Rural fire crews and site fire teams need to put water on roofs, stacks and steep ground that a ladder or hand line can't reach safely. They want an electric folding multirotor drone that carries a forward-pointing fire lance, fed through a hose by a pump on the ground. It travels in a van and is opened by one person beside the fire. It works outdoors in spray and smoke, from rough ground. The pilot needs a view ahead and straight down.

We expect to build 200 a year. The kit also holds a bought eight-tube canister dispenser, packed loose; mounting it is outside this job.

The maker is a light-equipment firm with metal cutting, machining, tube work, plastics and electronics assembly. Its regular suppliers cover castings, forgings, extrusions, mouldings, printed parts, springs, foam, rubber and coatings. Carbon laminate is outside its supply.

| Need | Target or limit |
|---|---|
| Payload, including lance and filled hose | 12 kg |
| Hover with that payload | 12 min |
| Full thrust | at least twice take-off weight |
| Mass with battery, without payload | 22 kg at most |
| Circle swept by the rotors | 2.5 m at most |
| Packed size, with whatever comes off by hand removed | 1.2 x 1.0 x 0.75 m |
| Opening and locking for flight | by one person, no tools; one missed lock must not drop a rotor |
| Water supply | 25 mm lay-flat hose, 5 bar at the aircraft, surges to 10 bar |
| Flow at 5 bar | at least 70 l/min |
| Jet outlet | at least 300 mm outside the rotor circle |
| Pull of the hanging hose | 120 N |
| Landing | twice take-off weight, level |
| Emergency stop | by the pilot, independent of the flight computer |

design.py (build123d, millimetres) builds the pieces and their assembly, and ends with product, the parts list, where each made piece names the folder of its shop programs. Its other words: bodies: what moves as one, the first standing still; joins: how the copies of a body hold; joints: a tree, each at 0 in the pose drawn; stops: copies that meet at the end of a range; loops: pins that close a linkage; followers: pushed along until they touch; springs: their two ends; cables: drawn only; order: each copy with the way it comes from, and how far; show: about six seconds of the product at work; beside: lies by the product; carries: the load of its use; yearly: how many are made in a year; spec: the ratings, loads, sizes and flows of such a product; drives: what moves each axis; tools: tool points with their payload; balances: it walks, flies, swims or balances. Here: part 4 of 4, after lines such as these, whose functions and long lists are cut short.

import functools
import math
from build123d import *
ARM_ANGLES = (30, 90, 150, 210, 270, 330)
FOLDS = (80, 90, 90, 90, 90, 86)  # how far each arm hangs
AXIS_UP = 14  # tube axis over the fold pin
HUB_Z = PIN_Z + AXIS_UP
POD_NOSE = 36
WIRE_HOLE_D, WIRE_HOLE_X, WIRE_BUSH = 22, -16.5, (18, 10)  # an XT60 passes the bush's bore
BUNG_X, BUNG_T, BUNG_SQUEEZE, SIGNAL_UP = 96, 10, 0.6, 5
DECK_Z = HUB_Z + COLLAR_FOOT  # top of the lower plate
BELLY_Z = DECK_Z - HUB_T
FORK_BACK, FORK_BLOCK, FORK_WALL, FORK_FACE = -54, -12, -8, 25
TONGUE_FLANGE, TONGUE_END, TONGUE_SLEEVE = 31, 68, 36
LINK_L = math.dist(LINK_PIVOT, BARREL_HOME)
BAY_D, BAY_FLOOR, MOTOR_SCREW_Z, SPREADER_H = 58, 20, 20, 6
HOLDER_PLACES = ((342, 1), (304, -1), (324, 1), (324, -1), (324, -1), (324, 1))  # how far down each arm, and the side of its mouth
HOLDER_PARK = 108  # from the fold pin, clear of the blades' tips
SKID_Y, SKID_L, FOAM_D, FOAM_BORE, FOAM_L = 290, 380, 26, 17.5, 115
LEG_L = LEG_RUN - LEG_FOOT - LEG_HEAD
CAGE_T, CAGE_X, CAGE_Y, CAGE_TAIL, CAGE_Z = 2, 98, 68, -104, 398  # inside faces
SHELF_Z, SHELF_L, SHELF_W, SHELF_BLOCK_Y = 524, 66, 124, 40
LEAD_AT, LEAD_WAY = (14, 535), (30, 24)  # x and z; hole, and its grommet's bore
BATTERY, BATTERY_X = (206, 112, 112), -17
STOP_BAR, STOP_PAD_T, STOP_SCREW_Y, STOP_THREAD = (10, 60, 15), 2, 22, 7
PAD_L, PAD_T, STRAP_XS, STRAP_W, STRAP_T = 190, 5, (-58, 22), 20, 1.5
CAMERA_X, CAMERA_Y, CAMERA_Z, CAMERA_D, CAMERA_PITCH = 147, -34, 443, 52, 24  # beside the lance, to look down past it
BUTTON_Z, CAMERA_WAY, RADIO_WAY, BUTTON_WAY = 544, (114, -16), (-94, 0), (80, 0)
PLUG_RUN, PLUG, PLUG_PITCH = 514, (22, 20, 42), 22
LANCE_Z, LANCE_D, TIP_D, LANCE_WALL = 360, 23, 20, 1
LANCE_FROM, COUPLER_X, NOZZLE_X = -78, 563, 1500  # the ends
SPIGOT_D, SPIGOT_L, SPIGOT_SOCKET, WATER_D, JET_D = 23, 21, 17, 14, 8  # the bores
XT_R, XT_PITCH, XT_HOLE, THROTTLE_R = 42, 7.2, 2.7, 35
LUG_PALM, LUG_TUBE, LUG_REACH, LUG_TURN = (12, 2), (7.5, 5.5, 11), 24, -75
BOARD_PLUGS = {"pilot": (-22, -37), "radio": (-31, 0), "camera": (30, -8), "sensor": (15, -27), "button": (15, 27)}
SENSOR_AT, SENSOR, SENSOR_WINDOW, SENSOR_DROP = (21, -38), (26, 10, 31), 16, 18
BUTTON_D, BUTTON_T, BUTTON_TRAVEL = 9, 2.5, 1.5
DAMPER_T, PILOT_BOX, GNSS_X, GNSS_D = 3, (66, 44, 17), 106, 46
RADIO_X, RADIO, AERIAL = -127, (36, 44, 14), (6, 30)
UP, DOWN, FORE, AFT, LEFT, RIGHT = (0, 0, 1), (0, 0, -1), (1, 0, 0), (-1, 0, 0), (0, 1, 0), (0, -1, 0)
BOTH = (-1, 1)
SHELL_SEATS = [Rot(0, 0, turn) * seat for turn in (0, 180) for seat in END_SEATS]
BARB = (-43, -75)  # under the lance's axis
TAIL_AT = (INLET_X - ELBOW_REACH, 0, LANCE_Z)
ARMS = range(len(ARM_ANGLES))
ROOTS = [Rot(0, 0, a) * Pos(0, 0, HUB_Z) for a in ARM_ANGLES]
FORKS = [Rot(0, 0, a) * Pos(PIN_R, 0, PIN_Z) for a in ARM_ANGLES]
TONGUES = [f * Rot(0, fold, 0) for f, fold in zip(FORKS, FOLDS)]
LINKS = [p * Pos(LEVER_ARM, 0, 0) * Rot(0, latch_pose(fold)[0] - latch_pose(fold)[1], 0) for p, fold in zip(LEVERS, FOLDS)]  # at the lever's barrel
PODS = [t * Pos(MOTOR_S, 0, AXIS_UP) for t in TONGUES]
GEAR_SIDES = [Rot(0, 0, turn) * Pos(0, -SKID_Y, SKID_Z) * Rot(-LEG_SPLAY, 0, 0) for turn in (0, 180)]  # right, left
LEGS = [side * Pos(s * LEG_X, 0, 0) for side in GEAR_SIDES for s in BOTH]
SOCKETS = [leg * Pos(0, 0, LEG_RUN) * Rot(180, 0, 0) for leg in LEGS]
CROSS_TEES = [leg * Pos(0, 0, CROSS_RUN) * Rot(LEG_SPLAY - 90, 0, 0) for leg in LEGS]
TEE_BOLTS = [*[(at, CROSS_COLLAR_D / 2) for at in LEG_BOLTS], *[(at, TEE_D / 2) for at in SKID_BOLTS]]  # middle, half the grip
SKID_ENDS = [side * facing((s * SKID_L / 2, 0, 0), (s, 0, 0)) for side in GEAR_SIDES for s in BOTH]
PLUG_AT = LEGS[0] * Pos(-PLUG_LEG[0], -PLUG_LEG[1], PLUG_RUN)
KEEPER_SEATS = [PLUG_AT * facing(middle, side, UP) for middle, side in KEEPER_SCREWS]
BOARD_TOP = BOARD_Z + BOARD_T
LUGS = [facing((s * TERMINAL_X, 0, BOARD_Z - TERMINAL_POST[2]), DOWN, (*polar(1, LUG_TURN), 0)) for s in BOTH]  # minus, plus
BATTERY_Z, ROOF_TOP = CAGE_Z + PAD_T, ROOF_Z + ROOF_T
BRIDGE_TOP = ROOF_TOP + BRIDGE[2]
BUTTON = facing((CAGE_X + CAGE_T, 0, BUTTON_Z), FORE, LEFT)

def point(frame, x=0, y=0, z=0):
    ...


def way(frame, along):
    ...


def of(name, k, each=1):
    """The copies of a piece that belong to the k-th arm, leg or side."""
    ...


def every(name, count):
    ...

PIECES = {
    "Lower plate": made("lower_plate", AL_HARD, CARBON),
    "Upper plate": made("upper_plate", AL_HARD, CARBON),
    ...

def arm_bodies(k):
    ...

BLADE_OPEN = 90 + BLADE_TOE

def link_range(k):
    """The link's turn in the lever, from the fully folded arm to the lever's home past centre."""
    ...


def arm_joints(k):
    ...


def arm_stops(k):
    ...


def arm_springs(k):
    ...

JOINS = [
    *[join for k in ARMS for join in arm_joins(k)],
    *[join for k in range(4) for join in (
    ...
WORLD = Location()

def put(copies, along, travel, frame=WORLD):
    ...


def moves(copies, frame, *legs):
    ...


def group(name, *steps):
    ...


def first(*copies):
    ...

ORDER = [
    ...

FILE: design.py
    group("floor", first("Cage floor-1"), put(of("Cage block", 0, 4), UP, 15), put(every("Cage floor screw, thread lock", 4), DOWN, 15),
          put(every("Lance hanger", 2), DOWN, 15), put(every("Hanger screw, thread lock", 4), UP, 15),
          put(every("Battery stop", 2), UP, 15), put(every("Stop screw, thread lock", 4), DOWN, 15), put("Battery pad-1", UP, 15), put(every("Stop pad", 2), UP, 15)),
    group("front", first("Cage front-1"), put(["Cage block-9", "Cage block-10"], FORE, 15), put(every("Shelf block screw, thread lock", 2), AFT, 15),
          put(["Arming switch-1", "Arming button-1"], FORE, 30), put("Arming switch nut-1", AFT, 25), put("Shelf-1", UP, 10),
          put("Shelf grommet-1", UP, 10), put(["Gimbal-1", "Camera-1"], DOWN, 15), put(every("Shelf screw, thread lock", 6), UP, 12), put("Camera window-1", FORE, 10)),
    put("Cage side-1", DOWN, 30), put("Cage side-2", DOWN, 30), put("Cage grommet-1", RIGHT, 12),
    # The main leads are made up on the bench, and go in by their ring terminals: through the cage's grommet, and plus through the sensor too.
    put(every("Ring terminal", 2), DOWN, 10), put(of("Terminal washer", 1, 2), DOWN, 10), put(of("Terminal screw", 1, 2), DOWN, 15), put(every("Terminal boot", 2), DOWN, 25),
    put("@front", DOWN, 175), put("@floor", DOWN, 30),
    put(of("Cage side screw, thread lock", 0, 4), RIGHT, 12), put(of("Cage side screw, thread lock", 1, 4), LEFT, 12),
    put(every("Cage front screw, thread lock", 4), FORE, 12),
    # Every lead is plugged into the top of the board through the hatch, before bridge and canopy close it.
    put("Avionics bridge-1", UP, 10), put(every("Bridge screw, thread lock", 4), UP, 10), put("Damping pad-1", UP, 10), put(["Flight controller-1", *every("Satellite antenna", 2)], UP, 20),
    put("Canopy-1", UP, 70), *[put(f"Canopy screw-{k + 1}", UP, 15, seat) for k, seat in enumerate(SHELL_SEATS)],
    group("tee 1", first("Cross tube-1"), put("Cross tee-1", RIGHT, 35), put("Cross tee-4", LEFT, 35)),
    group("tee 2", first("Cross tube-2"), put("Cross tee-2", RIGHT, 35), put("Cross tee-3", LEFT, 35)),
    put("@tee 1", DOWN, 50), put("@tee 2", DOWN, 50), put("Plug keeper-1", DOWN, 30, PLUG_AT),
    *[put(f"Leg-{k + 1}", DOWN, LEG_L, leg) for k, leg in enumerate(LEGS)],
    *[put(f"Socket pinch screw, thread lock-{k + 1}", FORE, 15, socket) for k, socket in enumerate(SOCKETS)],
    *[moves(of("Cross tee screw, thread lock", k, 2), tee, (20, 0, 0), (0, 0, -80)) for k, tee in enumerate(CROSS_TEES)],
    *[put(f"Skid tee-{k + 1}", DOWN, 45, leg) for k, leg in enumerate(LEGS)],
    *[step for k, side in enumerate(GEAR_SIDES) for step in (
        put(f"Skid-{k + 1}", FORE, SKID_L, side), put(of("Skid tee screw, thread lock", k, 4), RIGHT, 15, side),
        put(f"Brace half-{2 * k + 1}", LEFT, 15, side), moves([f"Brace half-{2 * k + 2}"], side, (0, -15, 0), (0, 0, -270)),
        put(of("Brace screw", k, 4), RIGHT, 15, side), put(of("Brace nut", k, 4), LEFT, 10, side))],
    *[step for k, (at, _) in enumerate(TEE_BOLTS) for step in (put(f"Tee bolt-{k + 1}", UP, 35, at), put(f"Tee nut-{k + 1}", DOWN, 12, at))],
    *[put(f"{name}-{k + 1}", UP, travel, end) for k, end in enumerate(SKID_ENDS) for name, travel in (("Skid sleeve", FOAM_L + 5), ("Skid plug", 15))],
    put("Lance tube-1", FORE, 200), put(every("Hanger pinch screw, thread lock", 2), RIGHT, 15),
    put("Coupler sleeve-1", AFT, 25), put("Coupler sleeve-2", FORE, 25), put("Lance seal-1", AFT, 20), put("Lance seal-2", FORE, 20), put(["Hose elbow-1", "Hose tail-1"], AFT, 20),
    group("tip", first("Lance extension-1"), put("Coupler spigot-1", AFT, 25), put("Nozzle-1", FORE, 25)), put("@tip", FORE, 20),
    put(every("Hose clip", 2), DOWN, 40), {"put": ["Fire hose-1"], "in_place": "wound"},  # its end is pushed onto the barbs, the rest coiled
    moves(["Battery-1"], WORLD, (0, 0, STOP_BAR[2] - PAD_T + 0.5), (-240, 0, 0)), {"put": every("Battery strap", 2), "in_place": "tied"},
    moves(["Main plug-1"], PLUG_AT, (15, 0, 0), (0, -40, 0)),
    put("Keeper nut-1", FORE, 15, PLUG_AT), put("Keeper nut-2", AFT, 10, PLUG_AT), *[put(f"Keeper screw-{k + 1}", UP, 15, seat) for k, seat in enumerate(KEEPER_SEATS)],
    put("Battery socket-1", AFT, 20, PLUG_AT),
    put("Dispenser-1", FORE, 100),
]


def cable(d, finish, *runs):
    """runs: a body, a frame, and in it points with the cable's direction there."""
    return {"d": d, "finish": finish, "through": [[body, point(frame, *at), way(frame, Vector(*along).normalized())] for body, frame, rows in runs for at, along in rows]}


def on_frame(*rows):
    return "frame", WORLD, rows


def down_the_arm(k, t, up=0):
    """Through the bung, over the fold pin, down the tube and up to the speed controller, t beside the middle."""
    arm, turn = f"arm {k + 1}", 12
    return [("frame", ROOTS[k], [((x, t, up), FORE) for x in (BUNG_X, BUNG_X + BUNG_T)]), ("frame", FORKS[k], [((FORK_BACK, t, AXIS_UP), FORE), ((-2, t, AXIS_UP), FORE)]),
            (arm, TONGUES[k], [((2, t, AXIS_UP), FORE), ((TONGUE_END, t, AXIS_UP), FORE)]),
            (arm, PODS[k], [((WIRE_HOLE_X - turn - 1, t, 0), FORE), ((WIRE_HOLE_X, t, turn + 1), UP), ((WIRE_HOLE_X, t, BAY_FLOOR + SPREADER_H), UP)])]


PILOT_Z = BRIDGE_TOP + DAMPER_T + PILOT_BOX[2] - 6
PLUG_TOP = BOARD_TOP + 9  # of a signal plug in its header


def arm_cables(k):
    arm, lead_z = f"arm {k + 1}", BOARD_TOP + 4.1 - HUB_Z
    return [
        *[cable(4, finish, ("frame", ROOTS[k], [((XT_R + 26, t, lead_z), FORE)]), *down_the_arm(k, t)) for finish, t in (("red silicone", XT_PITCH / 2), ("black silicone", -XT_PITCH / 2))],
        cable(2.5, "white silicone", ("frame", ROOTS[k], [*[((THROTTLE_R, 0, z - HUB_Z), UP) for z in (BOARD_TOP, PLUG_TOP)], ((THROTTLE_R + 10, 0, PLUG_TOP + 10 - HUB_Z), FORE)]),
              *down_the_arm(k, 0, SIGNAL_UP)),
        cable(2, "black silicone", (arm, PODS[k], [((WIRE_HOLE_X + 5, 0, BAY_FLOOR + SPREADER_H), DOWN), ((WIRE_HOLE_X + 5, 0, 12), DOWN), ((WIRE_HOLE_X + 17, 0, 0), FORE), ((POD_NOSE - 2.4, 0, 0), FORE)])),
    ]


def main_lead(s):
    """From the main plug in a loop to the cage, and on to its ring terminal; s = 1 is plus."""
    loop = [((-2 + 4 * s, -133, 478 + 5 * s), (0.35, 0.4, -0.85)), ((30, -101, 425 + 5 * s), (0.9, 0.25, -0.25)), ((80 - 5 * s, -96, 463), UP), ((46 - 2 * s, -96, 508 - 4.5 * s), (-0.8, 0.15, 0.6))]
    sensor = [((*SENSOR_AT, BELLY_Z - SENSOR_DROP), (-0.15, 1, 0.15))] * (s > 0)
    return cable(9, "#5c2022 fabric", ("frame", PLUG_AT, [((PLUG[0], 0, s * PLUG_PITCH / 2), FORE)]),
                 on_frame(*loop, ((LEAD_AT[0] + 5.5 * s, -CAGE_Y - 1, LEAD_AT[1]), (-0.3, 1, 0.45)), *sensor),
                 ("frame", LUGS[s > 0], [((LUG_REACH, 0, LUG_TUBE[0] / 2), AFT)]))


def battery_lead(s):
    tail = BATTERY_X - BATTERY[0] / 2 + 7
    return cable(8.5, "red silicone" if s > 0 else "black silicone", on_frame(((tail, -BATTERY[1] / 2, 490 + s * PLUG_PITCH / 2), RIGHT)),
                 ("frame", PLUG_AT, [((5 - PLUG[0], PLUG[1] / 2 - 2, s * PLUG_PITCH / 2), (0.5, -1, 0))]))


def to_board(name, d, *rows):
    """A signal lead that comes down into its plug on the board's top."""
    return cable(d, "black silicone", on_frame(*rows, *[((*BOARD_PLUGS[name], z), DOWN) for z in (PLUG_TOP, BOARD_TOP)]))


OVER_BOARD = PLUG_TOP + 11
SIGNAL_LEADS = [
    to_board("pilot", 4, ((0, 3 - PILOT_BOX[1] / 2, PILOT_Z), RIGHT), ((-10, -37, PILOT_Z - 4), (-1, -0.3, -0.7))),
    *[cable(2.5, "black silicone", on_frame(((s * (GNSS_X - GNSS_D / 2), 0, ROOF_TOP + 4), (-s, 0, 0)), ((s * (PILOT_BOX[0] / 2 - 3), 0, PILOT_Z), (-s, 0, 0)))) for s in BOTH],
    to_board("radio", 3, ((RADIO_X + RADIO[0] / 2, 0, BELLY_Z - 11), FORE), ((*RADIO_WAY, BELLY_Z + 1), (0.3, 0, 1)), ((-68, 0, OVER_BOARD - 1), (1, 0, 0.2)), ((-42, 0, OVER_BOARD), FORE)),
    to_board("camera", 3, ((CAMERA_X - 19, CAMERA_WAY[1], SHELF_Z - 19), AFT), ((*CAMERA_WAY, SHELF_Z - 6), UP), ((*CAMERA_WAY, DECK_Z + 3), UP), ((90, -10, OVER_BOARD - 3), (-1, 0.1, 0.2)),
             ((41, -8, OVER_BOARD), AFT)),
    to_board("sensor", 2.5, ((SENSOR_AT[0] + SENSOR[0] / 2, SENSOR_AT[1], BELLY_Z - 10), FORE), ((68, -12, BELLY_Z - 11), (1, 1, 0)), ((BUTTON_WAY[0], -3, BELLY_Z + 1), UP),
             ((66, -10, OVER_BOARD + 3), (-1, -0.3, 0.1)), ((25, -23, OVER_BOARD + 2), (-1, -0.4, -0.2))),
    to_board("button", 2.5, ((CAGE_X + CAGE_T - 23, 0, BUTTON_Z), AFT), ((68, 1, BUTTON_Z + 9), UP), ((BUTTON_WAY[0] - 1, 3, BELLY_Z + 1), (0.5, 0, 1)),
             ((66, 10, OVER_BOARD + 3), (-1, 0.3, 0.1)), ((25, 23, OVER_BOARD + 2), (-1, 0.4, -0.2))),
]

ALL_ARMS = range(1, len(ARM_ANGLES) + 1)
product = {
    "name": "Folding hexacopter payload drone with fire lance",
    "yearly": 200,
    "pieces": PIECES,
    "bodies": {"frame": ["Lower plate-1"], **{name: copies for k in ARMS for name, copies in arm_bodies(k).items()}, "camera": ["Camera-1", "Camera window-1"], "button": ["Arming button-1"]},
    "joins": JOINS,
    "joints": [*[joint for k in ARMS for joint in arm_joints(k)],
               {"name": "camera tilt", "type": "hinge", "on": "frame", "moves": "camera", "at": [CAMERA_X, CAMERA_Y, CAMERA_Z], "axis": list(LEFT), "range": [-20, 90]},
               {"name": "arm or stop", "type": "slide", "on": "frame", "moves": "button", "at": point(BUTTON), "axis": list(AFT), "range": [0, BUTTON_TRAVEL]}],
    "loops": [{"between": [f"link {k + 1}", f"arm {k + 1}"], "at": point(LINKS[k], -LINK_L), "axis": way(FORKS[k], LEFT)} for k in ARMS],
    "stops": [stop for k in ARMS for stop in arm_stops(k)],
    "followers": [{"joint": f"catch {n}", "between": [f"Safety catch-{n}", f"Hinge fork-{n}"], "toward": -1} for n in ALL_ARMS],
    "springs": [spring for k in ARMS for spring in arm_springs(k)],
    # A rotor lifts 49 N at 3,800 rpm for 1.4 N m (hover at 30 kg), and 120 N at 6,000 rpm for 3.4 N m.
    "drives": [*[{"joint": f"rotor {n}", "by": [f"Motor stator-{n}", f"Motor bell-{n}"], "rated": 1.8, "peak": 3.5, "speed": 36000, "brake": False} for n in ALL_ARMS],
               {"joint": "camera tilt", "by": ["Gimbal-1", "Camera-1"], "rated": 0.05, "peak": 0.1, "speed": 60, "brake": False}],
    "tools": [{"on": "Hose elbow-1", "at": list(TAIL_AT), "payload_kg": 12}],
    "balances": True,
    "beside": ["Dispenser-1"],
    # 44.4 V: battery with a 250 A fuse inside, anti-spark connector (the isolator), 16 mm2 silicone leads, Hall sensor, ring terminals and brass posts, board;
    #   85 A in hover, 125 A at the drives' rating, 335 A with all six at their peak.
    #   From the board, a 60 A fuse, an XT60 and two 12 AWG leads to each speed controller (14 A, 55 A peak), into which its motor plugs with three 4 mm pins.
    #   The motors have no brakes or encoders: the controllers sense and brake them through the windings.
    # 12 V 0.1 A from each speed controller to its lamp. 12 V 0.5 A from the board, behind a fuse, to the camera and its tilt servo.
    # 5 V from the board, twice: 0.8 A to the flight controller and its two antennas, 0.5 A to the radio link and the current sensor.
    # 44.4 V 5 A behind a fuse: the payload's outlet on the board.
    # Signals: one lead joins the flight controller to the board, which passes on commands, telemetry, tilt, volts and amps, takes the camera's
    #   video to the radio link, and sends a throttle lead down each arm. The heading comes from the two antennas, which no current disturbs.
    # Stop: the six throttle signals pass a gate on the board. It shuts, whatever the flight controller does, while the latching button is out
    #   or its lead is open, and when the pilot's stop switch raises the radio's stop line. The button only permits: the pilot arms and stops
    #   from outside the rotors' ring. On a lost link or a low battery the drives run on, and the aircraft lands.
    "cables": [*[lead(s) for lead in (battery_lead, main_lead) for s in BOTH], *[lead for k in ARMS for lead in arm_cables(k)], *SIGNAL_LEADS],
    "order": ORDER,
    "show": [
        {"move": {f"holder {n}": HOLDER_PLACES[n - 1][0] - HOLDER_PARK for n in ALL_ARMS}, "seconds": 0.8},
        {"move": {f"fold {n}": FOLDS[n - 1] for n in ALL_ARMS}, "seconds": 1.6},
        {"move": {f"link {n}": link_range(n - 1)[1] for n in ALL_ARMS}, "seconds": 0.4},
        {"move": {f"blade {n}{side}": BLADE_OPEN for n in ALL_ARMS for side in "ab"}, "seconds": 1},
        {"light": True, "seconds": 0.3},
        {"move": {**{f"rotor {n}": 1080 * (1 if n % 2 else -1) for n in ALL_ARMS}, "camera tilt": 50}, "seconds": 3, "steady": True},
    ],
    "carries": [{"on": ["Hose elbow-1"], "newtons": 120}],  # the filled hose, hanging
    "spec": {
        "grams": 22000,  # an estimate: 18 kg of aircraft, with the dry lance, the hose and the dispenser
        "volts": 44.4, "watts": 3800, "run_hours": 0.2,
        # The lance has no valve: the pump on the ground opens and shuts the flow.
        "flows": [{"of": "water", "bar": 5, "in": [TAIL_AT[0], 0, LANCE_Z + BARB[1] + 3], "out": [NOZZLE_X - 3, 0, LANCE_Z], "bore": JET_D}],
        "loads": [{"in": "Lance tube-1", "bar": 10}, {"on": "Nozzle-1", "newtons": 50, "way": list(AFT)}],
    },
}
